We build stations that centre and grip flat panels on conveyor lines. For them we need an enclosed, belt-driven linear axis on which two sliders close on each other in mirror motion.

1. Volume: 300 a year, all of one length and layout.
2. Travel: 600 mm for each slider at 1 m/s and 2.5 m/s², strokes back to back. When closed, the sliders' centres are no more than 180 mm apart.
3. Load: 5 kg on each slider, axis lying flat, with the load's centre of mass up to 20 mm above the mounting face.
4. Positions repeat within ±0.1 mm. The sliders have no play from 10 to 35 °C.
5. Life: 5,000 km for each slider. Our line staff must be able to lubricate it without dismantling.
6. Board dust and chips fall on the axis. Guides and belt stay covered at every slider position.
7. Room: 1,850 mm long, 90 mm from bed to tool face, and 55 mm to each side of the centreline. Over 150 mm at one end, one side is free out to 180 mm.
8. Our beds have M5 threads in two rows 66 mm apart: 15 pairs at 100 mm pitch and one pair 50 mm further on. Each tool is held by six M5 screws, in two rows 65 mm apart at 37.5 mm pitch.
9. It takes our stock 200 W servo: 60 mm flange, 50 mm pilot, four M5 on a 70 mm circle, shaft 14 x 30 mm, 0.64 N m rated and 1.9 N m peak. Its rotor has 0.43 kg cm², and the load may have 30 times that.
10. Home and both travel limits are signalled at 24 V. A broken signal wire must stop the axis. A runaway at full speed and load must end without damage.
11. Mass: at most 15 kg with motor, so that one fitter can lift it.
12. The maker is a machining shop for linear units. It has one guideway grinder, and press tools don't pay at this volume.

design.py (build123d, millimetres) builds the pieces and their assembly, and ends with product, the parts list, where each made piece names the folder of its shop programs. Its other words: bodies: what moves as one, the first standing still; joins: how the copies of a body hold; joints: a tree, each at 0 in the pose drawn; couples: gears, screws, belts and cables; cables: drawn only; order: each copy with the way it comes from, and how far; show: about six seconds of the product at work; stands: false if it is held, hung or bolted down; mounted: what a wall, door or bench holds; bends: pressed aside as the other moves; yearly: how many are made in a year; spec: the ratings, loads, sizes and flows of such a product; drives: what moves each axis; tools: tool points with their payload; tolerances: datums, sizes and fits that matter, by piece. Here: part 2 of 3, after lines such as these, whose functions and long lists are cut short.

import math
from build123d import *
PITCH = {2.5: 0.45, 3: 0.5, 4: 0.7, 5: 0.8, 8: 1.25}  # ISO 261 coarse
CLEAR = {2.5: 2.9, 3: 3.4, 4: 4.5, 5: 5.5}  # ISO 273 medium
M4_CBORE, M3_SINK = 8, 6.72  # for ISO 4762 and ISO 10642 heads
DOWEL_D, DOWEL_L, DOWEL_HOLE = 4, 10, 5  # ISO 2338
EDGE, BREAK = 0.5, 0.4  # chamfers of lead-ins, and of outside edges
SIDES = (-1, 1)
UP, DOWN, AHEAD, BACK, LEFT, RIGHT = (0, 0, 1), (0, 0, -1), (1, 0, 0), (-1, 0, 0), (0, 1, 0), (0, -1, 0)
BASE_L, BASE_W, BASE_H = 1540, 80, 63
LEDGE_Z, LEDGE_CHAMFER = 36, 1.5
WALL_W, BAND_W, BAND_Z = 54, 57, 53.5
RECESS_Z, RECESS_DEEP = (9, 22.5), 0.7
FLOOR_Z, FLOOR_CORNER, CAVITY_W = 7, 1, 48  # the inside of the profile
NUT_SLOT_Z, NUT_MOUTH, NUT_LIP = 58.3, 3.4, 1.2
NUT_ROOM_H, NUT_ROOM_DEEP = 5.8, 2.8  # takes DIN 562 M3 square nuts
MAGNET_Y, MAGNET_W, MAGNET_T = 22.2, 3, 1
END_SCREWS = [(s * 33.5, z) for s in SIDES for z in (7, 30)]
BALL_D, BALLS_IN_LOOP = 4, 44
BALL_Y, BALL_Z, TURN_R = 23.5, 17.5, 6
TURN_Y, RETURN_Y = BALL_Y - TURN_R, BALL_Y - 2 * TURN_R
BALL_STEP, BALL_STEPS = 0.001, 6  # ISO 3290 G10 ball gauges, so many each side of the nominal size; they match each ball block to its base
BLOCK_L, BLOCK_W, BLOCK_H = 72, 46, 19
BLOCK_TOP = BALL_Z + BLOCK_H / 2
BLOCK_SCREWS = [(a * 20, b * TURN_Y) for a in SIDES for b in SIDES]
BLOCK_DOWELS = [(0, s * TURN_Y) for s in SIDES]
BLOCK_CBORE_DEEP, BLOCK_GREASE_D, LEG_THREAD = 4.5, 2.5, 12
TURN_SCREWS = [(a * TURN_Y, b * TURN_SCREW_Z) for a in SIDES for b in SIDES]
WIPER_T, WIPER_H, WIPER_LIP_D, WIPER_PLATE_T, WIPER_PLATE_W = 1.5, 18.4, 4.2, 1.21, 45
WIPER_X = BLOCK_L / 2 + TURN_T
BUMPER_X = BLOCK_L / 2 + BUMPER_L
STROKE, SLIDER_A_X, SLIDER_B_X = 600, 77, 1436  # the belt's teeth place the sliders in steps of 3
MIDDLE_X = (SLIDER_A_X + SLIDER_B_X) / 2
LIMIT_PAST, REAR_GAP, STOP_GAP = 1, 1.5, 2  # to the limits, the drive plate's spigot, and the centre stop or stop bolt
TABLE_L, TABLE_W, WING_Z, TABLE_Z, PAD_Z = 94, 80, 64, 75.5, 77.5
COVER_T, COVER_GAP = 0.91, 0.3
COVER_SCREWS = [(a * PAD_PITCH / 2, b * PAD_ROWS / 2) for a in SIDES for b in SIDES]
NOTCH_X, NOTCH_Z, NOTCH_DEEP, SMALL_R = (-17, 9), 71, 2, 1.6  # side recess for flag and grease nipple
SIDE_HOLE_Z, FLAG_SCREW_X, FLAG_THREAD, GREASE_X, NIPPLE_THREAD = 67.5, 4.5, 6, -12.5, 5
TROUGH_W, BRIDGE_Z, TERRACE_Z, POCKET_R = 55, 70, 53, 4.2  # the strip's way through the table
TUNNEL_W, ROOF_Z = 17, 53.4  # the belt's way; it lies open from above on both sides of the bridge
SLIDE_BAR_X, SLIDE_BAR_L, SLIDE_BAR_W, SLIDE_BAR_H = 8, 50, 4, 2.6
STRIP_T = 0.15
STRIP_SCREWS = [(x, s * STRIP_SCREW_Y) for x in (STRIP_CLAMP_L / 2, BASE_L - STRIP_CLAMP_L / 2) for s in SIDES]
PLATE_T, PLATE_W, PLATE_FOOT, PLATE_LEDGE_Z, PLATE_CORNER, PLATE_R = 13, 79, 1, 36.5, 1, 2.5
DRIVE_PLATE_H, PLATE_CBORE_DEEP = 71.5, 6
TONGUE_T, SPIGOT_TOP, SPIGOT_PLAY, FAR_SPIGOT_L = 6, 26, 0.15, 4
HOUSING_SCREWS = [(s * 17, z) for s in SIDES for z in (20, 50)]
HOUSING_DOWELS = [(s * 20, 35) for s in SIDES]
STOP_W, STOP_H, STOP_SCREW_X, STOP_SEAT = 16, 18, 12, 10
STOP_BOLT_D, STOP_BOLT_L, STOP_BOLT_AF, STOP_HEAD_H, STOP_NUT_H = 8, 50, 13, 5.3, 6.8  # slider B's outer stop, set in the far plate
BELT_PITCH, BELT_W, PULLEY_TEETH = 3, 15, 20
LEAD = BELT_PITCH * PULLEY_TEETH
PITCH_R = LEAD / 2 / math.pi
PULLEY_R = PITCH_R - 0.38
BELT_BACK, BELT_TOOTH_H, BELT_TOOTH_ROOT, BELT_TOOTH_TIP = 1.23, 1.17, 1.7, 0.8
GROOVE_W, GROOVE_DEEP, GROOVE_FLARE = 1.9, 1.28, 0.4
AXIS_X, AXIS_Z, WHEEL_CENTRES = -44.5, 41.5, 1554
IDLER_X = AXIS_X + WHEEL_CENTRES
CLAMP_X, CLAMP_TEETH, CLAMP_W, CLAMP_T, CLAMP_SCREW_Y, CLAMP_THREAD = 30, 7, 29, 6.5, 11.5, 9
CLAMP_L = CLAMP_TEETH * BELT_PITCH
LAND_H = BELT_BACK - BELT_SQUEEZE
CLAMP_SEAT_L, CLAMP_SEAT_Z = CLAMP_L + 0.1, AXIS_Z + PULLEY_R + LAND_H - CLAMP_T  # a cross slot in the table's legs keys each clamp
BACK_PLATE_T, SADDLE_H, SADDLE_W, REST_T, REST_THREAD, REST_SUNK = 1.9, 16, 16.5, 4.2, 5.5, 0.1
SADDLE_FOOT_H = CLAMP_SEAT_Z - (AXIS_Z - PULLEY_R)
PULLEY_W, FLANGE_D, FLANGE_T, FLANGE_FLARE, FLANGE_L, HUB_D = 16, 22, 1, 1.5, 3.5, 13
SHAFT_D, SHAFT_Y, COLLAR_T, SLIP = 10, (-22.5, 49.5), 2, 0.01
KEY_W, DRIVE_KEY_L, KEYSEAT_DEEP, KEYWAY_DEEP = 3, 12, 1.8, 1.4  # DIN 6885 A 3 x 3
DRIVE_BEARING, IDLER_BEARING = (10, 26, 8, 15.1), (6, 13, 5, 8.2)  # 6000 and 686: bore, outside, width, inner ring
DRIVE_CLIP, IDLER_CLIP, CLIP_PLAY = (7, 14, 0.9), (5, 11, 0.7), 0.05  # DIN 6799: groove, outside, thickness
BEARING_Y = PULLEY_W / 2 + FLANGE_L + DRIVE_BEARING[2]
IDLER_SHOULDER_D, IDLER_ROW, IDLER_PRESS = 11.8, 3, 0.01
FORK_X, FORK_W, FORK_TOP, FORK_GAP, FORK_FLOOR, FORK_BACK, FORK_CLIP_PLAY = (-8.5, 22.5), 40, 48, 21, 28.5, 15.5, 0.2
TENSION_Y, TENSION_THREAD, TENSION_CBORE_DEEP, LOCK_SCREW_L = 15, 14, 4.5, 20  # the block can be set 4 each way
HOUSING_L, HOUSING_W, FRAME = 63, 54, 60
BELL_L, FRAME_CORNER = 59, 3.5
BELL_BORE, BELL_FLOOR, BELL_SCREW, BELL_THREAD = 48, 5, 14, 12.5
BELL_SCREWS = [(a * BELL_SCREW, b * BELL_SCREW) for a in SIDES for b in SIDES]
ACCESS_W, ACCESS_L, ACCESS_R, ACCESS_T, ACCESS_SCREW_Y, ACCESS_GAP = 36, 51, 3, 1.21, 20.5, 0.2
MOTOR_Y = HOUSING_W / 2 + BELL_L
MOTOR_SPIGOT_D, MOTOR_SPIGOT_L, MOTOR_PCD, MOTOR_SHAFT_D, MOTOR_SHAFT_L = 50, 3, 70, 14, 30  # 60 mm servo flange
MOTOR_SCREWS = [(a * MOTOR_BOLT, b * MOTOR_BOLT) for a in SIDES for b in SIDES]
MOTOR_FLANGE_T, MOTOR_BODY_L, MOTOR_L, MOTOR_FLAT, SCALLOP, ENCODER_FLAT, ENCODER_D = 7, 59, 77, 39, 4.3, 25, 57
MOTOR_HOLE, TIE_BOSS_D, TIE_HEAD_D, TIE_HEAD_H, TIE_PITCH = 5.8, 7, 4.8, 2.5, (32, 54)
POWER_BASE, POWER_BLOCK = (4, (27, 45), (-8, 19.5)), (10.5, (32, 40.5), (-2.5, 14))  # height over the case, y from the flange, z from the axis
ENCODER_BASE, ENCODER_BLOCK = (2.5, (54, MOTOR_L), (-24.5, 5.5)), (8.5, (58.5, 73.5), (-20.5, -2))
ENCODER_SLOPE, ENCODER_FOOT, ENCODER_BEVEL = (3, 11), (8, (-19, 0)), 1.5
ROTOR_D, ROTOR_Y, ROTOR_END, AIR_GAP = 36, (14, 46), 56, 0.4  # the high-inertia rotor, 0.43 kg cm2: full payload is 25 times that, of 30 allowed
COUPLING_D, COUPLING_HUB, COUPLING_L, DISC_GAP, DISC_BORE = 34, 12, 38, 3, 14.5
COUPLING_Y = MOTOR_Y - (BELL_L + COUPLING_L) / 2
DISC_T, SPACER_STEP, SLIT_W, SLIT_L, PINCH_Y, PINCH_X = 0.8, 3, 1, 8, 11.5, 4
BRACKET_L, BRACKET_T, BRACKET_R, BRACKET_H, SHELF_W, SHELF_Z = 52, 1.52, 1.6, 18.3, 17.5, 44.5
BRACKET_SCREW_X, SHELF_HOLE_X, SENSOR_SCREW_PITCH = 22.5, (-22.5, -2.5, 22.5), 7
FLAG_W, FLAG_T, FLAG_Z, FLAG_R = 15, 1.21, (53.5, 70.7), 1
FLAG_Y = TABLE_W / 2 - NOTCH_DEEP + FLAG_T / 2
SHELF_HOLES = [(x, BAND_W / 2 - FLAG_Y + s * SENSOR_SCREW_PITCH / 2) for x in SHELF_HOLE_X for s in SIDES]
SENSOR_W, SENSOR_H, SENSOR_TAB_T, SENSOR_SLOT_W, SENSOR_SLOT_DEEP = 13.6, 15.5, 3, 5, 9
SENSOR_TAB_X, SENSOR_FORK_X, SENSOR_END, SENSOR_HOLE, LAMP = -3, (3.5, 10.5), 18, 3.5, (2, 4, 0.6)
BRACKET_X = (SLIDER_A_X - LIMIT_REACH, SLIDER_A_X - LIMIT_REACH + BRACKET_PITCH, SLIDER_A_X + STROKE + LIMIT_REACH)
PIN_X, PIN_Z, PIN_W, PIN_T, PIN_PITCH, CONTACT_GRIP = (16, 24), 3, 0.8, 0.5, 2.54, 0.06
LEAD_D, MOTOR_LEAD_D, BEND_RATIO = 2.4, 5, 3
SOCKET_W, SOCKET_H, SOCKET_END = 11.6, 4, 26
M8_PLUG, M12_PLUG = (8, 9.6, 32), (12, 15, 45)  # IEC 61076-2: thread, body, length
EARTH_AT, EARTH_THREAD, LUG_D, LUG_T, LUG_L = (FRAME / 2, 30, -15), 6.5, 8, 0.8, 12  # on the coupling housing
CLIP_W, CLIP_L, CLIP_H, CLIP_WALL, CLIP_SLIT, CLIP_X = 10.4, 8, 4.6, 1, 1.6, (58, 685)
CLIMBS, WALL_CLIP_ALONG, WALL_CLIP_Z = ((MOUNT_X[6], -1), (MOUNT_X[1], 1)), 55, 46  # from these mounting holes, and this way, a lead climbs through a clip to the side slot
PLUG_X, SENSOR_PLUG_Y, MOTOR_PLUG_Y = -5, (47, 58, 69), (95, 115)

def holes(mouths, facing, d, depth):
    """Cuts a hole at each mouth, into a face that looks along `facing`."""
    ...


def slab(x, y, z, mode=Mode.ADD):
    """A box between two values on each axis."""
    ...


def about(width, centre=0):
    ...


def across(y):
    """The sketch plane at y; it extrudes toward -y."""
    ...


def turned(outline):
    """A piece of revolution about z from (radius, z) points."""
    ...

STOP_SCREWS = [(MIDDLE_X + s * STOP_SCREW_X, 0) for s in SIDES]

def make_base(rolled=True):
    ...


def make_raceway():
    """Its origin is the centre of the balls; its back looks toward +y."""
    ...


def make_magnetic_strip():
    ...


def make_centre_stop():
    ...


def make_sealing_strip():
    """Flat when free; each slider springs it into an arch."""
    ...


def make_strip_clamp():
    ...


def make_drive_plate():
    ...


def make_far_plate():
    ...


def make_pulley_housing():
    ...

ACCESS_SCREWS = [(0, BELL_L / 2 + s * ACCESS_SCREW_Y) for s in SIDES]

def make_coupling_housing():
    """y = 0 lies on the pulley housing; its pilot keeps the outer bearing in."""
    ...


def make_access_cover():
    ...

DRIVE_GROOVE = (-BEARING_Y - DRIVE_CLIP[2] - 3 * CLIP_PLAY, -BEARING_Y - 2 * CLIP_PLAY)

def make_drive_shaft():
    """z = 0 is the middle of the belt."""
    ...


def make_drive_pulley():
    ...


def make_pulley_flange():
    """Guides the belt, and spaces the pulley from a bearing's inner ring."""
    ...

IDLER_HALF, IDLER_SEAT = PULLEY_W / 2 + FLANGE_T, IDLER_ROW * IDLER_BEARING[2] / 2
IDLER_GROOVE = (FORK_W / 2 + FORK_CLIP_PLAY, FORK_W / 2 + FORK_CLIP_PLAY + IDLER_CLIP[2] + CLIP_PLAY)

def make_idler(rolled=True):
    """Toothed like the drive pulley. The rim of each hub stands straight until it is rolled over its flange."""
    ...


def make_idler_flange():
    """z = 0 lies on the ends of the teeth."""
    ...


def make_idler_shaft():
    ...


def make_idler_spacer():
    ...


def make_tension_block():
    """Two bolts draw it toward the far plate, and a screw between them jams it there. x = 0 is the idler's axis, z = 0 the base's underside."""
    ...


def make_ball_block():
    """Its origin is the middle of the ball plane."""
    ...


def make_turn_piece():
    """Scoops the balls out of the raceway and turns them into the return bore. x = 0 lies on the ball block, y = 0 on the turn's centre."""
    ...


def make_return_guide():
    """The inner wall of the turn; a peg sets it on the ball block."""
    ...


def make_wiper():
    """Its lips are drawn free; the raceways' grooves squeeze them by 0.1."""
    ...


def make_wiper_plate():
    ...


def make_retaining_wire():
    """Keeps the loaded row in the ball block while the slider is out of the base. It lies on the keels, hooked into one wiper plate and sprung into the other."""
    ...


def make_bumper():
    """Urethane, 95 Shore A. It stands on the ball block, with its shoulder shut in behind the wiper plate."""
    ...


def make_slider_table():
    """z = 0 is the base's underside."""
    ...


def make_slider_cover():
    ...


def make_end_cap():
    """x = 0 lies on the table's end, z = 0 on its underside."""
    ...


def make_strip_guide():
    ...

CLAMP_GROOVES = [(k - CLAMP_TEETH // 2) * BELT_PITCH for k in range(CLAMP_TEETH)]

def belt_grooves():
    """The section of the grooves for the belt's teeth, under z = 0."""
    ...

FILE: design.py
def make_belt_end_clamp():
    """The belt's end is laid in its grooves; the back plate closes on the lands beside it. z = 0 is the top of the teeth."""
    with BuildPart() as clamp:
        slab(about(CLAMP_L), about(CLAMP_W), (LAND_H - CLAMP_T, LAND_H))
        slab(about(CLAMP_L), about(TUNNEL_W), (0, LAND_H), Mode.SUBTRACT)
        extrude(belt_grooves(), amount=BELT_W / 2, both=True, mode=Mode.SUBTRACT)
        with Locations([(x, s * BELT_W / 2, GROOVE_W / 2 - GROOVE_DEEP) for x in CLAMP_GROOVES for s in SIDES]):  # the grooves' round ends
            Sphere(GROOVE_W / 2, mode=Mode.SUBTRACT)
            Cylinder(GROOVE_W / 2, GROOVE_DEEP, align=(Align.CENTER, Align.CENTER, Align.MIN), mode=Mode.SUBTRACT)
        holes([(0, s * CLAMP_SCREW_Y, LAND_H) for s in SIDES], UP, CLEAR[3], CLAMP_T)
    return clamp.part


def make_belt_saddle():
    """Its wings lie in the table's cross slot, under the upper run; its foot holds the lower run down on the belt rest. z = 0 is the top of the teeth."""
    with BuildPart() as saddle:
        slab(about(CLAMP_L), about(SADDLE_W), (-SADDLE_FOOT_H, 0))
        slab(about(CLAMP_L), about(CLAMP_W), (-SADDLE_H, -SADDLE_FOOT_H))
        extrude(belt_grooves(), amount=SADDLE_W / 2, both=True, mode=Mode.SUBTRACT)
        holes([(0, s * CLAMP_SCREW_Y, -SADDLE_FOOT_H) for s in SIDES], UP, CLEAR[3], SADDLE_H - SADDLE_FOOT_H)
    return saddle.part


def make_belt_back_plate():
    with BuildPart() as plate:
        with BuildSketch():
            RectangleRounded(CLAMP_L - EDGE, CLAMP_W, SMALL_R)
            with GridLocations(1, 2 * CLAMP_SCREW_Y, 1, 2):
                Circle(CLEAR[3] / 2, mode=Mode.SUBTRACT)
        extrude(amount=BACK_PLATE_T)
    return plate.part


def make_belt_rest():
    """Lies on slider B's ball block, between the table's legs, and backs the belt under the saddle."""
    with BuildPart() as rest:
        slab(about(CLAMP_L), about(SADDLE_W), (0, REST_T))
        with Locations((0, 0, REST_T)):
            CounterSinkHole(CLEAR[3] / 2, M3_SINK / 2 + REST_SUNK, REST_T, 90)
    return rest.part


# ================================================================ sensor fittings
def make_sensor_bracket():
    """y = 0 lies on the base's band, z = 0 on top of the shelf."""
    t = BRACKET_T
    with BuildPart() as bracket:
        with BuildSketch(Plane.YZ) as section:
            Polygon((0, -t), (0, BRACKET_H), (-t, BRACKET_H), (-t, 0), (-SHELF_W, 0), (-SHELF_W, -t), align=None)
            fillet(section.vertices().sort_by_distance((-t, 0, 0))[0], BRACKET_R)
            fillet(section.vertices().sort_by_distance((0, -t, 0))[0], BRACKET_R + t)
        extrude(amount=BRACKET_L / 2, both=True)
        holes([(s * BRACKET_SCREW_X, 0, NUT_SLOT_Z - SHELF_Z) for s in SIDES], LEFT, CLEAR[3], t)
        holes([(x, y, 0) for x, y in SHELF_HOLES], UP, CLEAR[3], t)
    return bracket.part


def make_sensor_flag():
    """Lies flat, with its screw holes on y = 0."""
    with BuildPart() as flag:
        with BuildSketch():
            with Locations((0, sum(FLAG_Z) / 2 - SIDE_HOLE_Z)):
                RectangleRounded(FLAG_W, FLAG_Z[1] - FLAG_Z[0], FLAG_R)
            with GridLocations(2 * FLAG_SCREW_X, 1, 2, 1):
                Circle(CLEAR[2.5] / 2, mode=Mode.SUBTRACT)
        extrude(amount=FLAG_T)
    return flag.part


# ================================================================ bought units
def make_motor_case():
    """y = 0 is the flange's face. Power and encoder sockets look toward -x."""
    side, flat = FRAME / 2, MOTOR_FLAT / 2
    with BuildPart() as case:
        with BuildSketch(across(0)) as flange:
            Rectangle(FRAME, FRAME)
            chamfer(flange.vertices(), FRAME_CORNER)
        extrude(amount=-MOTOR_FLANGE_T)
        with BuildSketch(across(MOTOR_FLANGE_T)):
            Rectangle(FRAME, FRAME)
            with PolarLocations(0, 4):  # scallops for the flange screws
                Polygon((flat, side), (flat, flat + SCALLOP), (flat + SCALLOP, flat), (side, flat), (side, side), align=None, mode=Mode.SUBTRACT)
        extrude(amount=MOTOR_FLANGE_T - MOTOR_BODY_L)
        with BuildSketch(across(MOTOR_BODY_L)):  # encoder cap
            Circle(ENCODER_D / 2)
            Rectangle(FRAME, ENCODER_FLAT)
            Rectangle(ENCODER_FLAT, FRAME)
            with PolarLocations(ENCODER_D / 2 - 2, 4, start_angle=45):
                Circle(TIE_BOSS_D / 2)
        extrude(amount=MOTOR_BODY_L - MOTOR_L)
        with BuildSketch(across(MOTOR_BODY_L)):  # heads of its tie screws
            for pitches in (TIE_PITCH, TIE_PITCH[::-1]):
                with GridLocations(*pitches, 2, 2):
                    Circle(TIE_HEAD_D / 2)
        extrude(amount=-TIE_HEAD_H)
        with BuildSketch(across(0)):
            Circle((MOTOR_SPIGOT_D - 2 * SLIP) / 2)
        extrude(amount=MOTOR_SPIGOT_L)
        holes([(x, 0, z) for x, z in MOTOR_SCREWS], RIGHT, MOTOR_HOLE, MOTOR_FLANGE_T)
        for height, y, z in (POWER_BASE, POWER_BLOCK, ENCODER_BASE):
            slab((-side - height, EDGE - side), y, z)
        slab((-side, ENCODER_FOOT[0] - side), (MOTOR_BODY_L, MOTOR_L), ENCODER_FOOT[1])
        height, (front, rear), (low, high) = ENCODER_BLOCK
        with BuildSketch(across(rear)):
            Polygon((-side, low), (-side, high), (ENCODER_SLOPE[0] - side - height, high), (-side - height, high - ENCODER_SLOPE[1]), (-side - height, low), align=None)
        extrude(amount=rear - front)
        chamfer(case.edges(Select.LAST).filter_by(Plane.XZ).sort_by(Axis.X)[:4], ENCODER_BEVEL)
        holes([(0, -MOTOR_SPIGOT_L, 0)], RIGHT, MOTOR_SHAFT_D + 0.1, MOTOR_SPIGOT_L + ROTOR_END + AIR_GAP)
        holes([(0, ROTOR_Y[0] - AIR_GAP, 0)], RIGHT, ROTOR_D + 2 * AIR_GAP, ROTOR_Y[1] - ROTOR_Y[0] + 2 * AIR_GAP)
    return case.part


def make_motor_rotor():
    r, core = MOTOR_SHAFT_D / 2, ROTOR_D / 2
    return turned([(0, -MOTOR_SHAFT_L), (r - EDGE, -MOTOR_SHAFT_L), (r, EDGE - MOTOR_SHAFT_L), (r, ROTOR_Y[0]), (core, ROTOR_Y[0]),
                   (core, ROTOR_Y[1]), (r, ROTOR_Y[1]), (r, ROTOR_END), (0, ROTOR_END)])


def make_coupling():
    """Two slit hubs, and a spacer between two disc packs; the clamp screws look toward +x."""
    r, neck, second = COUPLING_D / 2, COUPLING_D / 2 - SPACER_STEP, COUPLING_L - COUPLING_HUB
    blank = turned([(SHAFT_D / 2, 0), (r, 0), (r, COUPLING_HUB), (neck, COUPLING_HUB), (neck, second), (r, second), (r, COUPLING_L), (MOTOR_SHAFT_D / 2, COUPLING_L),
                    (MOTOR_SHAFT_D / 2, second), (DISC_BORE / 2, second), (DISC_BORE / 2, COUPLING_HUB), (SHAFT_D / 2, COUPLING_HUB)])
    with BuildPart() as coupling:
        add(blank)
        for z, radius, length in ((COUPLING_HUB + DISC_GAP / 2, r - EDGE, DISC_T), (COUPLING_L / 2, r, second - COUPLING_HUB - 2 * DISC_GAP), (second - DISC_GAP / 2, r - EDGE, DISC_T)):
            with Locations((0, 0, z)):
                Cylinder(radius, length)
                Cylinder(DISC_BORE / 2, length, mode=Mode.SUBTRACT)
        for z in (SLIT_L / 2, COUPLING_L - SLIT_L / 2):
            slab(about(SLIT_W), (0, r), about(SLIT_L, z), Mode.SUBTRACT)
            holes([(r, PINCH_Y, z)], AHEAD, 6, r - PINCH_X)
            with Locations(Plane(origin=(PINCH_X, PINCH_Y, z), z_dir=AHEAD)):  # M3 clamp screw
                Cylinder(2.75, 3, align=(Align.CENTER, Align.CENTER, Align.MIN))
                Cylinder(1.5, 6, align=(Align.CENTER, Align.CENTER, Align.MAX))
    return coupling.part


def make_belt():
    """x = 0 is the drive pulley's axis."""
    # An open length whose cut ends lie between the two clamps of slider A; drawn closed and with straight tooth flanks
    def point(s, radius):
        """The point at s along the pitch line, from the top of the drive pulley toward the idler."""
        turns, s = divmod(s, WHEEL_CENTRES + LEAD / 2)
        angle = max(s - WHEEL_CENTRES, 0) / PITCH_R
        x, z = min(s, WHEEL_CENTRES) + radius * math.sin(angle), radius * math.cos(angle)
        return (WHEEL_CENTRES - x, -z) if turns else (x, z)

    tip = PULLEY_R - BELT_TOOTH_H
    tooth = [(-BELT_TOOTH_ROOT / 2, PULLEY_R), (-BELT_TOOTH_TIP / 2, tip), (BELT_TOOTH_TIP / 2, tip), (BELT_TOOTH_ROOT / 2, PULLEY_R)]
    teeth = [point((k + 0.5) * BELT_PITCH + s, radius) for k in range((2 * WHEEL_CENTRES + LEAD) // BELT_PITCH) for s, radius in tooth]
    with BuildSketch() as back:
        with Locations((WHEEL_CENTRES / 2, 0)):
            SlotCenterToCenter(WHEEL_CENTRES, 2 * (PULLEY_R + BELT_BACK))
    section = across(BELT_W / 2) * Face(back.sketch.wire(), [Wire.make_polygon(teeth)])
    with BuildPart() as belt:
        extrude(section, amount=BELT_W, dir=RIGHT, clean=False)
    return belt.part


def sensor_pins(mode, grip=0):
    for k in range(4):
        slab(PIN_X, about(PIN_W, (k - 1.5) * PIN_PITCH), about(PIN_T - grip, PIN_Z), mode)


def make_sensor():
    """Slot sensor with four pins; its screw holes lie on x = 0, its beam in the middle of the fork."""
    floor = SENSOR_H - SENSOR_SLOT_DEEP
    with BuildPart() as sensor:
        slab((SENSOR_TAB_X, SENSOR_FORK_X[0]), about(SENSOR_W), (0, SENSOR_TAB_T))
        slab(SENSOR_FORK_X, about(SENSOR_W), (0, SENSOR_H))
        slab((SENSOR_FORK_X[1], SENSOR_END), about(SENSOR_W), (0, floor))
        slab(SENSOR_FORK_X, about(SENSOR_SLOT_W), (floor, SENSOR_H), Mode.SUBTRACT)
        slab(PIN_X, about(SOCKET_W), about(SOCKET_H, PIN_Z), Mode.SUBTRACT)
        sensor_pins(Mode.ADD)
        holes([(0, s * SENSOR_SCREW_PITCH / 2, SENSOR_TAB_T) for s in SIDES], UP, SENSOR_HOLE, SENSOR_TAB_T)
        with Locations(((SENSOR_FORK_X[1] + PIN_X[0]) / 2, 0, floor)):  # lamp window
            Box(*LAMP, mode=Mode.SUBTRACT)
    return sensor.part


def make_lead_socket():
    with BuildPart() as socket:
        slab((PIN_X[0], SOCKET_END), about(SOCKET_W), about(SOCKET_H, PIN_Z))
        sensor_pins(Mode.SUBTRACT, CONTACT_GRIP)
    return socket.part


def make_cable_clip():
    """Its adhesive foot lies on z = 0; the leads run along x."""
    with BuildPart() as clip:
        slab(about(CLIP_L), about(CLIP_W), (0, CLIP_H))
        slab(about(CLIP_L), about(CLIP_W - 2 * CLIP_WALL), (CLIP_WALL, CLIP_H - CLIP_WALL), Mode.SUBTRACT)
        slab(about(CLIP_L), about(CLIP_SLIT), (CLIP_WALL, CLIP_H), Mode.SUBTRACT)
    return clip.part


def make_ring_terminal():
    with BuildPart() as lug:
        with BuildSketch():
            Circle(LUG_D / 2)
            Rectangle(LUG_L, LUG_D / 2, align=(Align.MIN, Align.CENTER))
            Circle(CLEAR[4] / 2, mode=Mode.SUBTRACT)
        extrude(amount=LUG_T)
        slab((LUG_L / 2, LUG_L), about(LUG_D / 2), (0, LEAD_D + LUG_T))
    return lug.part


def make_plug(thread_d, d, length):
    """A moulded-on round plug: strain relief, grip, knurled ring and threaded nose."""
    r, nose, quarter = d / 2, thread_d / 2, length / 4
    return turned([(0, 0), (r / 2, 0), (r - EDGE, quarter), (r - EDGE, 2 * quarter), (r, 2 * quarter), (r, 3 * quarter), (nose, 3 * quarter), (nose, length),
                   (nose - 1, length), (nose - 1, 3 * quarter), (0, 3 * quarter)])


# ================================================================ standard parts
def screw(size, length, head, key, socket):
    """A socket screw; head is its outline as (radius, z), from under the rim to the top."""
    r, lead = size / 2, size * 0.12
    blank = turned([(0, -length), (r - lead, -length), (r, lead - length), (r, 0), *head, (0, head[-1][1])])
    with BuildPart() as piece:
        add(blank)
        with BuildSketch(Plane.XY.offset(head[-1][1])):
            RegularPolygon(key / 2, 6, major_radius=False)
        extrude(amount=-socket, mode=Mode.SUBTRACT)
    return piece.part


def make_cap_screw(size, length):  # ISO 4762
    rim, key = {3: (2.75, 2.5), 4: (3.5, 3), 5: (4.25, 4)}[size]
    return screw(size, length, [(rim, 0), (rim, size * 0.9), (rim * 0.9, size)], key, size * 0.55)


def make_button_screw(size, length):  # ISO 7380
    rim, high, key = {2.5: (2.35, 1.4, 1.5), 3: (2.85, 1.65, 2), 4: (3.8, 2.2, 2.5)}[size]
    return screw(size, length, [(rim, 0), (rim, high * 0.15), (rim * 0.9, high * 0.4), (key * 0.62, high)], key, high * 0.6)


def make_set_screw():  # ISO 4026 M5
    return screw(5, LOCK_SCREW_L, [(2, 0)], 2.5, 3)


def make_nut():  # ISO 4032 M3
    with BuildPart() as nut:
        with BuildSketch():
            RegularPolygon(5.5 / 2, 6, major_radius=False)
            Circle(1.5, mode=Mode.SUBTRACT)
        extrude(amount=2.4)
    return nut.part


def hexagon(height):
    """An M8 hexagon on z = 0, with its corners turned off."""
    flat, corner = STOP_BOLT_AF / 2, STOP_BOLT_AF / math.sqrt(3)
    cone = turned([(0, 0), (flat, 0), (corner + EDGE, 1), (corner + EDGE, height - 1), (flat, height), (0, height)])
    with BuildPart() as piece:
        with BuildSketch():
            RegularPolygon(corner, 6)
        extrude(amount=height)
        add(cone, mode=Mode.INTERSECT)
    return piece.part


def make_stop_bolt():  # ISO 4017 M8
    r, head = STOP_BOLT_D / 2, hexagon(STOP_HEAD_H)
    shank = turned([(0, -STOP_BOLT_L), (r - EDGE, -STOP_BOLT_L), (r, EDGE - STOP_BOLT_L), (r, 0), (0, 0)])
    with BuildPart() as bolt:
        add([head, shank])
    return bolt.part


def make_stop_nut():  # ISO 4032 M8
    blank = hexagon(STOP_NUT_H)
    with BuildPart() as nut:
        add(blank)
        holes([(0, 0, STOP_NUT_H)], UP, STOP_BOLT_D, STOP_NUT_H)
    return nut.part


def make_countersunk_screw():  # ISO 10642 M3 x 8
    high = (M3_SINK - 3) / 2
    blank = screw(3, 8 - high, [(M3_SINK / 2, high)], 2, 1.1)
    with BuildPart() as piece:
        with Locations((0, 0, -high)):
            add(blank)
    return piece.part


def make_low_screw():  # M3 x 6 with a head of 6 x 0.8
    return screw(3, 6, [(3, 0), (3, 0.6), (2.8, 0.8)], 1.5, 1.5)


def make_grease_nipple():  # flush type, M4
    return turned([(0.5, -4), (2, -4), (2, 0), (3, 0), (3, 1.6), (1.6, 1.6), (0.5, 0.6)])


def make_square_nut():  # DIN 562 M3
    with BuildPart() as nut:
        slab(about(5.5), about(5.5), (0, 1.8))
        holes([(0, 0, 1.8)], UP, 3, 1.8)
    return nut.part


def make_dowel():
    r = DOWEL_D / 2
    return turned([(0, 0), (r - 0.4, 0), (r, 0.4), (r, DOWEL_L - 0.4), (r - 0.4, DOWEL_L), (0, DOWEL_L)])


def make_key():
    with BuildPart() as key:
        with BuildSketch(Plane.YZ):
            SlotOverall(DRIVE_KEY_L, KEY_W, rotation=90)
        extrude(amount=KEY_W)
    return key.part


def make_clip(groove, outside, thickness):
    with BuildPart() as clip:
        with BuildSketch():
            Circle(outside / 2)
            Circle(groove / 2, mode=Mode.SUBTRACT)
            Rectangle(outside, groove * 0.82, align=(Align.MIN, Align.CENTER), mode=Mode.SUBTRACT)
        extrude(amount=thickness)
    return clip.part


def make_inner_ring(bore, outside, width, ring):
    return turned([(bore / 2, 0), (ring / 2, 0), (ring / 2, width), (bore / 2, width)])


def make_outer_ring(bore, outside, width, ring):
    r, inside = outside / 2, ring / 2 + 0.25
    return turned([(inside, 0), (r - 0.3, 0), (r, 0.3), (r, width - 0.3), (r - 0.3, width), (inside, width)])


def make_ball():
    with BuildPart() as ball:
        Sphere(BALL_D / 2)
    return ball.part


# ================================================================ places
def pointing(point, way):
    """The place whose +z looks along `way`."""
    return Plane(origin=point, z_dir=way, x_dir=AHEAD if way[0] == 0 else LEFT).location


def ball_loop():
    """The balls of the loop on the +y side, as (x, y, stretch): the loaded row, a turn, the return bore, the other turn."""
    half = BLOCK_L + math.pi * TURN_R
    for k in range(BALLS_IN_LOOP):
        second, s = divmod((k + 0.5) * 2 * half / BALLS_IN_LOOP, half)
        angle, way = max(s - BLOCK_L, 0) / TURN_R, -1 if second else 1
        stretch = ("front turn", "rear turn")[way < 0] if angle else ("loaded", "return")[way < 0]
        yield way * (min(s, BLOCK_L) - BLOCK_L / 2 + TURN_R * math.sin(angle)), TURN_Y + way * TURN_R * math.cos(angle), stretch


SLIDERS = [Location((SLIDER_A_X, 0, 0)), Location((SLIDER_B_X, 0, 0), (0, 0, 180))]
SLIDER_ENDS = [slider * Rot(0, 0, turn) for slider in SLIDERS for turn in (0, 180)]
TURNS = [end * Pos(BLOCK_L / 2, s * TURN_Y, BALL_Z) * Rot(90 - 90 * s, 0, 0) for end in SLIDER_ENDS for s in SIDES]
DRIVE = Pos(AXIS_X, 0, AXIS_Z)
DRIVE_AXLE = Plane(origin=(AXIS_X, 0, AXIS_Z), z_dir=LEFT, x_dir=UP).location
IDLER_AXLE = Plane(origin=(IDLER_X, 0, AXIS_Z), z_dir=LEFT, x_dir=DOWN).location
EARTH = pointing((DRIVE * Pos(0, HOUSING_W / 2, 0) * Pos(EARTH_AT)).position, AHEAD)
FAR_END = Location((BASE_L, 0, 0), (0, 0, 180))
BRACKETS = [Pos(x, -BAND_W / 2, SHELF_Z) for x in BRACKET_X]
SENSORS = [Location((x + way * SHELF_HOLE_X[0], -FLAG_Y, SHELF_Z), (0, 0, 90 - 90 * way)) for x, way in zip(BRACKET_X, (-1, 1, 1))]
LANE_Y, LANE_Z = -(BASE_W + CLIP_H) / 2, (RECESS_Z[1] + LEDGE_Z - LEDGE_CHAMFER) / 2  # the middle sensor lead on the base's flank, clear of the mounting screws
DROP_X = -PLATE_T - (BEND_RATIO + 1) * LEAD_D  # and under the pulley housing
CLIPS = [*[pointing((x, -BASE_W / 2, LANE_Z), RIGHT) for x in CLIP_X],
         *[pointing((hole + way * WALL_CLIP_ALONG, -WALL_W / 2, WALL_CLIP_Z), RIGHT) for hole, way in CLIMBS],
         Location((DROP_X, 0, AXIS_Z - FRAME / 2), (180, 0, 90))]
SENSOR_HOLES = [place * Pos(0, s * SENSOR_SCREW_PITCH / 2, 0) for place in SENSORS for s in SIDES]
BRACKET_SCREWS = [x + s * BRACKET_SCREW_X for x in BRACKET_X for s in SIDES]
DRIVE_BEARINGS = [DRIVE_AXLE * Pos(0, 0, z) for z in (BEARING_Y - DRIVE_BEARING[2], -BEARING_Y)]

IDLER_BEARINGS = [IDLER_AXLE * Pos(0, 0, k * IDLER_BEARING[2] - IDLER_SEAT) for k in range(IDLER_ROW)]

if __name__ == "__main__":
    raceway, magnet, strip_clamp, flange, spacer = make_raceway(), make_magnetic_strip(), make_strip_clamp(), make_pulley_flange(), make_idler_spacer()
    block, table, cover, cap, strip_guide = make_ball_block(), make_slider_table(), make_slider_cover(), make_end_cap(), make_strip_guide()
    turn_piece, return_guide, wiper, backing, bumper = make_turn_piece(), make_return_guide(), make_wiper(), make_wiper_plate(), make_bumper()
    wire, idler_flange = make_retaining_wire(), make_idler_flange()
    end_clamp, back_plate, bracket, sensor = make_belt_end_clamp(), make_belt_back_plate(), make_sensor_bracket(), make_sensor()
    ball, dowel, nipple, square_nut, low_screw, idler_clip = make_ball(), make_dowel(), make_grease_nipple(), make_square_nut(), make_low_screw(), make_clip(*IDLER_CLIP)
    drive_inner, drive_outer = make_inner_ring(*DRIVE_BEARING), make_outer_ring(*DRIVE_BEARING)
    idler_inner, idler_outer = make_inner_ring(*IDLER_BEARING), make_outer_ring(*IDLER_BEARING)
    m3x10, m3x16, m3x20, m4x16, m4x25, m5x16 = (make_cap_screw(*size) for size in ((3, 10), (3, 16), (3, 20), (4, 16), (4, 25), (5, 16)))
    button_m25x6, button_m3x5, button_m3x6, button_m3x8 = (make_button_screw(*size) for size in ((2.5, 6), (3, 5), (3, 6), (3, 8)))
    nut, cable_clip, lead_socket, sensor_plug, motor_plug = make_nut(), make_cable_clip(), make_lead_socket(), make_plug(*M8_PLUG), make_plug(*M12_PLUG)
    slider_a, slider_b = SLIDERS
    notch_y = TABLE_W / 2 - NOTCH_DEEP

    assembly = Compound(children=[
        Location() * make_base(),  # Base-1
        *[Location((BASE_L / 2, s * BALL_Y, BALL_Z), (90 - 90 * s, 0, 0)) * raceway for s in SIDES],  # Raceway
        *[Location((BASE_L / 2, s * MAGNET_Y, BASE_H - MAGNET_T)) * magnet for s in SIDES],  # Magnetic strip
        Location((MIDDLE_X, 0, FLOOR_Z)) * make_centre_stop(),  # Centre stop-1
        *[Location((x, y, FLOOR_Z + STOP_SEAT)) * m4x16 for x, y in STOP_SCREWS],  # Stop screw
        Location((0, 0, BASE_H)) * make_sealing_strip(),  # Sealing strip-1
        *[Location((x, 0, BASE_H + STRIP_T)) * strip_clamp for x, y in STRIP_SCREWS[::2]],  # Strip clamp
        *[Location((x, y, BASE_H + STRIP_T + COVER_T)) * low_screw for x, y in STRIP_SCREWS],  # Strip screw
        Location() * make_drive_plate(),  # Drive plate-1
        FAR_END * make_far_plate(),  # Far plate-1
        *[end * pointing((PLATE_CBORE_DEEP - PLATE_T, y, z), BACK) * m4x16 for end in (Location(), FAR_END) for y, z in END_SCREWS],  # Plate screw
        DRIVE * make_pulley_housing(),  # Pulley housing-1
        *[pointing((-PLATE_CBORE_DEEP, y, z), AHEAD) * m4x16 for y, z in HOUSING_SCREWS],  # Housing screw
        *[pointing((-PLATE_T - DOWEL_HOLE, y, z), AHEAD) * dowel for y, z in HOUSING_DOWELS],  # Housing dowel
        DRIVE * Pos(0, HOUSING_W / 2, 0) * make_coupling_housing(),  # Coupling housing-1
        *[DRIVE * pointing((x, HOUSING_W / 2 + BELL_FLOOR, z), LEFT) * m4x16 for x, z in BELL_SCREWS],  # Coupling housing screw
        DRIVE * Pos(0, MOTOR_Y - BELL_L / 2, FRAME / 2 - ACCESS_T) * make_access_cover(),  # Access cover-1
        *[DRIVE * Pos(x, HOUSING_W / 2 + y, FRAME / 2) * button_m3x6 for x, y in ACCESS_SCREWS],  # Access cover screw
        DRIVE * Pos(0, MOTOR_Y, 0) * make_motor_case(),  # Servo motor-1
        DRIVE_AXLE * Pos(0, 0, MOTOR_Y) * make_motor_rotor(),  # Servo rotor-1
        *[DRIVE * pointing((x, MOTOR_Y + MOTOR_FLANGE_T, z), LEFT) * m5x16 for x, z in MOTOR_SCREWS],  # Motor screw
        DRIVE_AXLE * Pos(0, 0, COUPLING_Y) * make_coupling(),  # Coupling-1
        DRIVE_AXLE * make_drive_shaft(),  # Drive shaft-1
        DRIVE_AXLE * Pos(SHAFT_D / 2 - KEYSEAT_DEEP, 0, 0) * make_key(),  # Key-1
        DRIVE_AXLE * make_drive_pulley(),  # Drive pulley-1
        *[DRIVE_AXLE * Rot(turn, 0, 0) * Pos(0, 0, PULLEY_W / 2) * flange for turn in (0, 180)],  # Pulley flange
        *[place * drive_inner for place in DRIVE_BEARINGS],  # Drive bearing inner ring
        *[place * drive_outer for place in DRIVE_BEARINGS],  # Drive bearing outer ring
        DRIVE_AXLE * Pos(0, 0, DRIVE_GROOVE[1] - DRIVE_CLIP[2]) * make_clip(*DRIVE_CLIP),  # Drive shaft clip-1
        DRIVE * make_belt(),  # Belt-1
        Location((IDLER_X, 0, 0)) * make_tension_block(),  # Tension block-1
        *[FAR_END * pointing((TENSION_CBORE_DEEP - PLATE_T, s * TENSION_Y, AXIS_Z), BACK) * m4x25 for s in SIDES],  # Tension bolt
        pointing((IDLER_X + FORK_X[1] + LOCK_SCREW_L, 0, AXIS_Z), AHEAD) * make_set_screw(),  # Lock screw, thread lock-1
        pointing((SLIDER_B_X + BUMPER_X + STOP_GAP + STOP_HEAD_H, 0, BALL_Z), BACK) * make_stop_bolt(),  # Stop bolt-1
        FAR_END * pointing((FAR_SPIGOT_L, 0, BALL_Z), AHEAD) * make_stop_nut(),  # Stop nut-1
        IDLER_AXLE * make_idler(),  # Idler-1
        *[IDLER_AXLE * Rot(turn, 0, 0) * Pos(0, 0, PULLEY_W / 2) * idler_flange for turn in (0, 180)],  # Idler flange
        IDLER_AXLE * make_idler_shaft(),  # Idler shaft-1
        *[place * idler_inner for place in IDLER_BEARINGS],  # Idler bearing inner ring
        *[place * idler_outer for place in IDLER_BEARINGS],  # Idler bearing outer ring
        *[IDLER_AXLE * Rot(turn, 0, 0) * Pos(0, 0, IDLER_SEAT) * spacer for turn in (0, 180)],  # Idler spacer
        *[IDLER_AXLE * Rot(turn, 0, 0) * Pos(0, 0, IDLER_GROOVE[0]) * idler_clip for turn in (0, 180)],  # Idler clip
        *[slider * Pos(0, 0, BALL_Z) * block for slider in SLIDERS],  # Ball block
        *[slider * Pos(x, s * y, BALL_Z) * ball for slider in SLIDERS for s in SIDES for x, y, _ in ball_loop()],  # Ball
        *[place * return_guide for place in TURNS],  # Return guide
        *[place * turn_piece for place in TURNS],  # Turn piece
        *[end * pointing((WIPER_X, 0, BALL_Z), AHEAD) * wiper for end in SLIDER_ENDS],  # Wiper
        *[end * pointing((WIPER_X + WIPER_T, 0, BALL_Z), AHEAD) * backing for end in SLIDER_ENDS],  # Wiper plate
        *[end * pointing((WIPER_X + WIPER_T + WIPER_PLATE_T, y, BALL_Z + z), AHEAD) * m3x20 for end in SLIDER_ENDS for y, z in TURN_SCREWS],  # Turn piece screw, thread lock
        *[end * pointing((BLOCK_L / 2, 0, BALL_Z), AHEAD) * bumper for end in SLIDER_ENDS],  # Bumper
        *[end * Pos(0, 0, BALL_Z) * wire for end in SLIDER_ENDS],  # Retaining wire
        *[slider * table for slider in SLIDERS],  # Slider table
        *[slider * Pos(x, y, BLOCK_TOP - DOWEL_HOLE) * dowel for slider in SLIDERS for x, y in BLOCK_DOWELS],  # Block dowel
        *[slider * pointing((x, y, BLOCK_TOP - BLOCK_H + BLOCK_CBORE_DEEP), DOWN) * m4x25 for slider in SLIDERS for x, y in BLOCK_SCREWS],  # Block screw
        *[slider * pointing((GREASE_X, s * notch_y, SIDE_HOLE_Z), (0, s, 0)) * nipple for slider in SLIDERS for s in SIDES],  # Grease nipple
        *[end * Pos(SLIDE_BAR_X, 0, BRIDGE_Z) * strip_guide for end in SLIDER_ENDS],  # Strip guide
        *[end * Pos(TABLE_L / 2, 0, WING_Z) * cap for end in SLIDER_ENDS],  # End cap
        *[slider * Pos(0, 0, TABLE_Z) * cover for slider in SLIDERS],  # Slider cover
        *[slider * Pos(x, y, TABLE_Z + COVER_T) * low_screw for slider in SLIDERS for x, y in COVER_SCREWS],  # Cover screw
        *[end * Pos(CLAMP_X, 0, AXIS_Z + PULLEY_R) * end_clamp for end in SLIDER_ENDS[:2]],  # Belt end clamp
        *[end * Pos(CLAMP_X, 0, CLAMP_SEAT_Z + CLAMP_T) * back_plate for end in SLIDER_ENDS[:2]],  # Belt back plate
        *[end * Pos(CLAMP_X, s * CLAMP_SCREW_Y, CLAMP_SEAT_Z + CLAMP_T + BACK_PLATE_T) * m3x16 for end in SLIDER_ENDS[:2] for s in SIDES],  # Belt clamp screw, thread lock
        slider_b * Pos(CLAMP_X, 0, BLOCK_TOP) * make_belt_rest(),  # Belt rest-1
        slider_b * Pos(CLAMP_X, 0, BLOCK_TOP + REST_T - REST_SUNK) * make_countersunk_screw(),  # Rest screw, thread lock-1
        slider_b * Location((CLAMP_X, 0, AXIS_Z - PULLEY_R), (180, 0, 0)) * make_belt_saddle(),  # Belt saddle-1
        *[slider_b * Pos(CLAMP_X, s * CLAMP_SCREW_Y, AXIS_Z - PULLEY_R + SADDLE_H) * m3x10 for s in SIDES],  # Saddle screw, thread lock
        slider_a * pointing((0, -notch_y, SIDE_HOLE_Z), RIGHT) * make_sensor_flag(),  # Sensor flag-1
        *[slider_a * pointing((s * FLAG_SCREW_X, -notch_y - FLAG_T, SIDE_HOLE_Z), RIGHT) * button_m25x6 for s in SIDES],  # Flag screw, thread lock
        *[place * bracket for place in BRACKETS],  # Sensor bracket
        *[pointing((x, NUT_LIP - BAND_W / 2, NUT_SLOT_Z), LEFT) * square_nut for x in BRACKET_SCREWS],  # Slot nut
        *[pointing((x, -BAND_W / 2 - BRACKET_T, NUT_SLOT_Z), RIGHT) * button_m3x5 for x in BRACKET_SCREWS],  # Bracket screw
        *[place * sensor for place in SENSORS],  # Slot sensor
        *[place * Pos(0, 0, SENSOR_TAB_T) * button_m3x8 for place in SENSOR_HOLES],  # Sensor screw
        *[place * Pos(0, 0, -BRACKET_T) * Rot(180, 0, 0) * nut for place in SENSOR_HOLES],  # Sensor nut
        *[place * cable_clip for place in CLIPS],  # Cable clip
        *[place * lead_socket for place in SENSORS],  # Lead socket
        *[pointing((PLUG_X, y, M8_PLUG[1] / 2), AHEAD) * sensor_plug for y in SENSOR_PLUG_Y],  # Sensor plug
        pointing((PLUG_X, MOTOR_PLUG_Y[0], M12_PLUG[1] / 2), AHEAD) * motor_plug,  # Power plug-1
        pointing((PLUG_X, MOTOR_PLUG_Y[1], M12_PLUG[1] / 2), AHEAD) * motor_plug,  # Encoder plug-1
        EARTH * make_ring_terminal(),  # Earth terminal-1
        EARTH * Pos(0, 0, LUG_T) * make_button_screw(4, 6),  # Earth screw-1
    ])


# ================================================================ the product
def some(name, count, group=0):
    """The names of `count` copies; group counts such sets from 0."""
    return [f"{name}-{group * count + k + 1}" for k in range(count)]


def put(copies, way=None, travel=30, **more):
    step = {"put": [copies] if isinstance(copies, str) else copies, **more}
    return {**step, "from": way, "travel": travel} if way else step


def made(name, material, finish, **more):
    return {name: {"folder": name.lower().replace(" ", "_"), "material": material, "finish": finish, **more}}


def thread(size, start, end, male=True):
    return [{"male": male, "d": size, "pitch": PITCH[size], "from": [0, 0, start], "to": [0, 0, end]}]


IN_A_SLIDER = {"Ball block": 1, "Ball": 2 * BALLS_IN_LOOP, "Return guide": 4, "Turn piece": 4, "Wiper": 2, "Wiper plate": 2, "Turn piece screw, thread lock": 8, "Bumper": 2,
               "Retaining wire": 2, "Slider table": 1, "Block dowel": 2, "Block screw": 4, "Grease nipple": 2, "Strip guide": 2, "End cap": 2, "Slider cover": 1, "Cover screw": 4}


def slider_copies(n):
    return [copy for name, count in IN_A_SLIDER.items() for copy in some(name, count, n)]


def slider_steps(n):
    """Builds slider n on the bench, with its balls in grease; the second one faces the other way."""
    # All its balls are of one size: the one that comes nearest to the preload between the measured gauges of its block and of its half of the base
    way = 1 - 2 * n
    balls = lambda stretch, side: [f"Ball-{(2 * n + side) * BALLS_IN_LOOP + k + 1}" for k, ball in enumerate(ball_loop()) if ball[2] == stretch]
    steps = [put(some("Ball block", 1, n)), put(some("Block dowel", 2, n), UP)]
    steps += [put(list(pair), (-way, 0, 0), BLOCK_L + 10) for pair in zip(balls("return", 0), balls("return", 1))]
    for i, stretch in enumerate(("front turn", "rear turn")):
        end, out = 2 * n + i, (way * (1 - 2 * i), 0, 0)
        turn = sorted(zip(balls(stretch, 0), balls(stretch, 1), (abs(x) for x, y, at in ball_loop() if at == stretch)), key=lambda pair: pair[2])
        steps += [put(some("Return guide", 2, end), out), *[put(list(pair[:2]), out) for pair in turn], put(some("Turn piece", 2, end), out),
                  *[put(some(name, 1, end), out) for name in ("Bumper", "Wiper", "Wiper plate")], put(some("Turn piece screw, thread lock", 4, end), out)]
    for i, s in enumerate(SIDES):  # the block lies on its side, with the open groove up, until that row's wire is on
        steps += [*[put(balls("loaded", i)[k::2], (0, s * way, 0)) for k in (0, 1)], put(f"Retaining wire-{2 * n + 2 - i}", (0, s * way, 0))]
    steps += [put(some("Slider table", 1, n), UP), put(some("Block screw", 4, n), DOWN, 40), put(some("Strip guide", 2, n), UP)]
    return steps + [put(nipple, (0, s * way, 0)) for nipple, s in zip(some("Grease nipple", 2, n), SIDES)]


def bearing(name, k):
    return [f"{name} bearing inner ring-{k}", f"{name} bearing outer ring-{k}"]


PALE_PLASTIC = "#e4e4dc plastic"


def lead(d, points, finish=PALE_PLASTIC):
    return {"d": d, "finish": finish, "through": [["frame", list(point), list(heading)] for point, heading in points]}


def sensor_lead(k):
    """From sensor k over the end of its shelf, down to the base's flank, and under the pulley housing to its plug. It keeps off the ledge, where the mounting screws stand."""
    socket, bracket, bend = (SENSORS[k] * Pos(SOCKET_END, 0, PIN_Z)).position, BRACKET_X[k], BEND_RATIO * LEAD_D
    lane, drop, plug = LANE_Z + (1 - k) * LEAD_D, DROP_X + (k - 1) * LEAD_D, SENSOR_PLUG_Y[2 - k]
    under, in_slot = AXIS_Z - FRAME / 2 - CLIP_H / 2, NUT_LIP + NUT_ROOM_DEEP / 2 - BAND_W / 2
    way, shelf_end = (AHEAD, bracket + BRACKET_L / 2) if k else (BACK, bracket - BRACKET_L / 2)
    halfway = (socket.Z + lane) / 2
    points = [(tuple(socket), way), ((shelf_end, socket.Y, socket.Z), way)]
    if k:  # a half turn down
        points += [((shelf_end + socket.Z - halfway, LANE_Y, halfway), DOWN), ((shelf_end, LANE_Y, lane), BACK)]
    else:
        points += [((shelf_end / 2, LANE_Y, halfway), (-1, 0, -1))]
    if k == 2:  # in the side slot between the two stations; it crosses the ledge between two mounting holes, and a clip holds it on the wall, clear of the flag
        climb = [(15, LANE_Y, lane, 0), (30, LANE_Y, LEDGE_Z + LEAD_D, 1), *[(along, -(WALL_W + CLIP_H) / 2, WALL_CLIP_Z, 0) for along in about(CLIP_L, WALL_CLIP_ALONG)],
                 (80, -BAND_W / 2 - LEAD_D, NUT_SLOT_Z, 0), (95, in_slot, NUT_SLOT_Z, 0)]
        points += [((hole + way * along, y, z), (-1, 0, -way * up)) for hole, way in CLIMBS for along, y, z, up in climb[::-way]]
    points += [((-PLATE_T / 2, LANE_Y, lane), BACK), ((drop + bend, LANE_Y, lane), BACK), ((drop, LANE_Y, under + bend + LEAD_D), DOWN),
               ((drop, LANE_Y + bend + LEAD_D, under), LEFT), *[((drop, y, under), LEFT) for y in about(CLIP_L)]]
    return lead(LEAD_D, [*points, ((drop, plug - 2 * bend, M8_PLUG[1] / 2), LEFT), ((PLUG_X, plug, M8_PLUG[1] / 2), AHEAD)])


def motor_lead(block, plug):
    """From the underside of a connector block, close under the motor to its plug."""
    height, y, z = block
    x, y, bend = AXIS_X - FRAME / 2 - height + MOTOR_LEAD_D * 0.7, MOTOR_Y + sum(y) / 2, BEND_RATIO * MOTOR_LEAD_D
    turn = min(AXIS_Z + z[0], M12_PLUG[1] / 2 + bend)
    drop = [((x, y, height), DOWN) for height in sorted({AXIS_Z + z[0], turn}, reverse=True)]
    return lead(MOTOR_LEAD_D, [*drop, ((x + bend, y, turn - bend), AHEAD), ((PLUG_X, plug, M12_PLUG[1] / 2), AHEAD)])


def earth_lead():
    """From the earth pole of the power plug to the frame."""
    barrel, bend = (EARTH * Pos(LUG_L, 0, (LEAD_D + LUG_T) / 2)).position, BEND_RATIO * LEAD_D
    x, y, z = PLUG_X, MOTOR_PLUG_Y[0], M12_PLUG[1] / 2
    return lead(LEAD_D, [((x, y, z), BACK), ((x - bend, y - bend, z + LEAD_D), (0, -1, 1)), (tuple(barrel), RIGHT)], "green and yellow plastic")


ANODISED, STAINLESS, ACETAL = "#f2f2ee anodised aluminium", "#f2f2ee stainless steel", "#f2f1e8 plastic"
SERVO = "AC servo motor 200 W 220 V 1.3 A, 0.64 N m rated, 1.9 N m peak, 3000 rpm, high inertia 0.43 kg cm2, 60 mm flange, with 17-bit absolute encoder and power and encoder sockets"
LOW_SCREW = {"bought": "ultra-low head socket screw M3x6", "material": "stainless steel 304", "finish": STAINLESS, "threads": thread(3, 0, -6)}
OUTSIDE_SCREWS = ("Plate screw", "Motor screw", "Tension bolt", "Lock screw, thread lock", "Access cover screw", "Flag screw, thread lock", "Bracket screw", "Sensor screw", "Sensor nut", "Earth screw")
MOTOR_TORQUE = (0.64, 1.9)  # N m, rated and peak: 67 and 199 N at the belt
DEGREES_PER_MM = 360 / LEAD
CONTACT = round(BALL_D / 2 / math.sqrt(2), 2)  # from a ball's centre to its tracks, across and up

product = {
    "name": "Belt-driven linear axis with two opposed sliders",
    "yearly": 300,
    "pieces": {
        **made("Base", "aluminium 6063-T6", ANODISED, set=True),
        **made("Raceway", "bearing steel 100Cr6", "steel"),
        **made("Centre stop", "aluminium 6061-T6", ANODISED),
        **made("Sealing strip", "stainless spring steel 301", STAINLESS, flexible=True),
        **made("Strip clamp", "stainless steel 304", STAINLESS),
        **made("Drive plate", "aluminium 6061-T6", ANODISED),
        **made("Far plate", "aluminium 6061-T6", ANODISED),
        **made("Pulley housing", "aluminium 6061-T6", ANODISED),
        **made("Coupling housing", "aluminium 6061-T6", ANODISED),
        **made("Access cover", "stainless steel 304", STAINLESS),
        **made("Drive shaft", "stainless steel 303", STAINLESS),
        **made("Drive pulley", "aluminium 6061-T6", ANODISED),
        **made("Pulley flange", "aluminium 6061-T6", ANODISED),
        **made("Tension block", "aluminium 6061-T6", ANODISED),
        **made("Idler", "aluminium 6061-T6", ANODISED, set=True),
        **made("Idler flange", "aluminium 6061-T6", ANODISED),
        **made("Idler shaft", "steel C45", "blackened steel"),
        **made("Idler spacer", "brass C360", "brass"),
        **made("Ball block", "case-hardening steel 16MnCr5", "steel"),
        **made("Return guide", "acetal (POM)", ACETAL),
        **made("Turn piece", "acetal (POM)", ACETAL),
        **made("Wiper", "rubber NBR", "black rubber"),
        **made("Wiper plate", "stainless steel 304", STAINLESS),
        **made("Bumper", "TPU", "#d9a441 plastic"),
        **made("Retaining wire", "stainless steel 304", STAINLESS, flexible=True),
        **made("Slider table", "aluminium 6063-T6", ANODISED),
        **made("Strip guide", "acetal (POM)", ACETAL),
        **made("End cap", "acetal (POM)", ACETAL),
        **made("Slider cover", "stainless steel 304", STAINLESS),
        **made("Belt back plate", "stainless steel 304", STAINLESS),
        **made("Belt end clamp", "aluminium 6061-T6", ANODISED),
        **made("Belt saddle", "aluminium 6061-T6", ANODISED),
        **made("Belt rest", "aluminium 6061-T6", ANODISED),
        **made("Sensor flag", "stainless steel 304", STAINLESS),
        **made("Sensor bracket", "stainless steel 304", STAINLESS),
        "Servo motor": {"bought": SERVO, "finish": "#e9e9df paint", "grams": 700},
        "Servo rotor": {"bought": SERVO, "finish": "steel", "grams": 320},
        "Coupling": {"bought": "double-disc coupling 34 x 38 with clamp hubs, bores 10 and 14, 5 N m, 0.18 mm offset", "material": "aluminium 7075-T6", "finish": ANODISED, "grams": 70},
        "Belt": {"bought": "toothed belt HTD 3M, 3 mm pitch, 15 wide, polyurethane with steel cords, open length cut to 3129", "material": "TPU", "finish": "black rubber", "grams": 100},
        "Magnetic strip": {"bought": "flexible ferrite magnetic strip 3 x 1, cut to length", "material": "rubber", "finish": "black rubber", "grams": 16},
        "Slot sensor": {"bought": "slot photo sensor, 5 mm slot, 24 V 35 mA, NPN, with 4-pin plug (EE-SX674 type)", "material": "PC", "finish": PALE_PLASTIC, "grams": 3},
        "Lead socket": {"bought": "keyed 4-way socket for a slot sensor, 2.54 pitch, pin L bridged to + (Light-ON), on its lead", "material": "PA6", "finish": PALE_PLASTIC, "grams": 1},
        "Sensor plug": {"bought": "M8 3-pin cable plug, 24 V 3 A, on its lead", "material": "TPU", "finish": PALE_PLASTIC, "grams": 5},
        "Power plug": {"bought": "M12 S-coded cable plug, 3 poles and earth, 630 V 12 A, on its lead", "material": "TPU", "finish": PALE_PLASTIC, "grams": 15},
        "Encoder plug": {"bought": "M12 A-coded 8-pin shielded cable plug, 30 V 2 A, on its lead", "material": "TPU", "finish": PALE_PLASTIC, "grams": 15},
        "Cable clip": {"bought": "self-adhesive cable clip for three 2.4 leads", "material": "PA6", "finish": PALE_PLASTIC},
        "Earth terminal": {"bought": "crimped ring terminal M4 with biting teeth, 1.5 mm2", "material": "copper", "finish": "tin"},
        "Grease nipple": {"bought": "flush grease nipple M4", "material": "brass C360", "finish": "nickel", "threads": thread(4, 0, -4)},
        "Slot nut": {"bought": "square nut DIN 562 M3", "material": "stainless steel 304", "finish": STAINLESS, "threads": thread(3, 0, 1.8, male=False)},
        "Key": {"bought": "parallel key DIN 6885 A 3x3x12", "material": "steel C45", "finish": "steel"},
        "Ball": {"bought": "BALL 4", "grade": "ISO 3290 G10", "selective_fit": [round(BALL_D + k * BALL_STEP, 3) for k in range(-BALL_STEPS, BALL_STEPS + 1)]},
        "Strip screw": LOW_SCREW,
        "Cover screw": LOW_SCREW,
        **{name: {"bought": part, **({"finish": "zinc steel"} if name in OUTSIDE_SCREWS else {})} for part, names in {
            "BEARING 6000": ["Drive bearing inner ring", "Drive bearing outer ring"],
            "BEARING 686": ["Idler bearing inner ring", "Idler bearing outer ring"],
            "DIN6799 7": ["Drive shaft clip"],
            "DIN6799 5": ["Idler clip"],
            "ISO2338 4x10": ["Housing dowel", "Block dowel"],
            "ISO4017 M8x50": ["Stop bolt"],
            "ISO4026 M5x20": ["Lock screw, thread lock"],
            "ISO4032 M3": ["Sensor nut"],
            "ISO4032 M8": ["Stop nut"],
            "ISO4762 M3x10": ["Saddle screw, thread lock"],
            "ISO4762 M3x16": ["Belt clamp screw, thread lock"],
            "ISO4762 M3x20": ["Turn piece screw, thread lock"],
            "ISO4762 M4x16": ["Stop screw", "Plate screw", "Housing screw", "Coupling housing screw"],
            "ISO4762 M4x25": ["Tension bolt", "Block screw"],
            "ISO4762 M5x16": ["Motor screw"],
            "ISO7380 M2.5x6": ["Flag screw, thread lock"],
            "ISO7380 M3x5": ["Bracket screw"],
            "ISO7380 M3x6": ["Access cover screw"],
            "ISO7380 M3x8": ["Sensor screw"],
            "ISO7380 M4x6": ["Earth screw"],
            "ISO10642 M3x8": ["Rest screw, thread lock"],
        }.items() for name in names},
    },
    "bodies": {
        "frame": ["Base-1"],
        "slider A": [*slider_copies(0), *some("Belt back plate", 2), *some("Belt end clamp", 2), *some("Belt clamp screw, thread lock", 4), "Sensor flag-1", *some("Flag screw, thread lock", 2)],
        "slider B": [*slider_copies(1), "Belt rest-1", "Rest screw, thread lock-1", "Belt saddle-1", *some("Saddle screw, thread lock", 2)],
        "drive shaft": ["Servo rotor-1", "Coupling-1", "Drive shaft-1", "Key-1", "Drive pulley-1", *some("Pulley flange", 2), *some("Drive bearing inner ring", 2), "Drive shaft clip-1"],
        "idler": ["Idler-1", *some("Idler flange", 2), *some("Idler bearing outer ring", IDLER_ROW)],
    },
    "joins": [
        *[[copy, "Base-1", "press"] for copy in some("Raceway", 2)],
        *[[copy, "Base-1", "glue"] for copy in some("Magnetic strip", 2)],
        *[[copy, "Pulley housing-1", "press"] for copy in some("Housing dowel", 2)],
        *[[copy, "Drive shaft-1", "press"] for copy in some("Drive bearing inner ring", 2)],
        *[[copy, "Idler-1", "press"] for copy in some("Idler bearing outer ring", IDLER_ROW)],  # with retaining compound as well
        *[["Idler-1", copy, "stake"] for copy in some("Idler flange", 2)],
        *[[wire, f"Wiper plate-{2 * n + 1}", "snap"] for n in (0, 1) for wire in some("Retaining wire", 2, n)],  # hooked into the other plate first
        *[[socket, sensor, "press"] for socket, sensor in zip(some("Lead socket", 3), some("Slot sensor", 3))],  # spring contacts grip the pins
        *[[clip, seat, "glue"] for clip, seat in zip(some("Cable clip", 5), ["Base-1"] * 4 + ["Pulley housing-1"])],
        ["Coupling-1", "Drive shaft-1", "clamp"],
        ["Coupling-1", "Servo rotor-1", "clamp"],
        *[[copy, f"Ball block-{n + 1}", "press"] for n in (0, 1) for copy in some("Block dowel", 2, n)],
        *[[copy, f"Slider table-{n + 1}", "rests"] for n in (0, 1) for copy in some("Strip guide", 2, n)],  # the strip presses it down on its pegs
    ],
    "joints": [
        {"name": "slider A", "type": "slide", "on": "frame", "moves": "slider A", "at": [SLIDER_A_X, 0, BALL_Z], "axis": AHEAD, "range": [0, STROKE]},
        {"name": "slider B", "type": "slide", "on": "frame", "moves": "slider B", "at": [SLIDER_B_X, 0, BALL_Z], "axis": BACK, "range": [0, STROKE]},
        {"name": "pulley", "type": "hinge", "on": "frame", "moves": "drive shaft", "at": [AXIS_X, 0, AXIS_Z], "axis": LEFT},
        {"name": "idler", "type": "hinge", "on": "frame", "moves": "idler", "at": [IDLER_X, 0, AXIS_Z], "axis": LEFT},
    ],
    # The motor turns the pulley, which draws both sliders; slider A is named as the leading joint because the controller commands its travel
    "couples": [
        {"follows": "pulley", "drive": "slider A", "ratio": DEGREES_PER_MM, "between": ["Drive pulley-1", "Belt end clamp-1"], "belt": "Belt-1"},
        {"follows": "slider B", "drive": "pulley", "ratio": 1 / DEGREES_PER_MM, "between": ["Belt saddle-1", "Drive pulley-1"], "belt": "Belt-1"},
        {"follows": "idler", "drive": "pulley", "between": ["Idler-1", "Drive pulley-1"], "belt": "Belt-1"},
    ],
    "drives": [{"joint": "slider A", "by": ["Servo motor-1", "Servo rotor-1"], "rated": round(1000 * MOTOR_TORQUE[0] / PITCH_R),
                "peak": round(1000 * MOTOR_TORQUE[1] / PITCH_R), "speed": 1000, "brake": False}],
    "tools": [{"on": f"Slider table-{n + 1}", "at": [x, 0, PAD_Z], "payload_kg": 5} for n, x in enumerate((SLIDER_A_X, SLIDER_B_X))],
    # Only guides and caps touch the strip; the tables pass under its travelling arches
    "bends": [["Sealing strip-1", copy] for copy in some("Strip guide", 4) + some("End cap", 4) + some("Slider table", 2)],
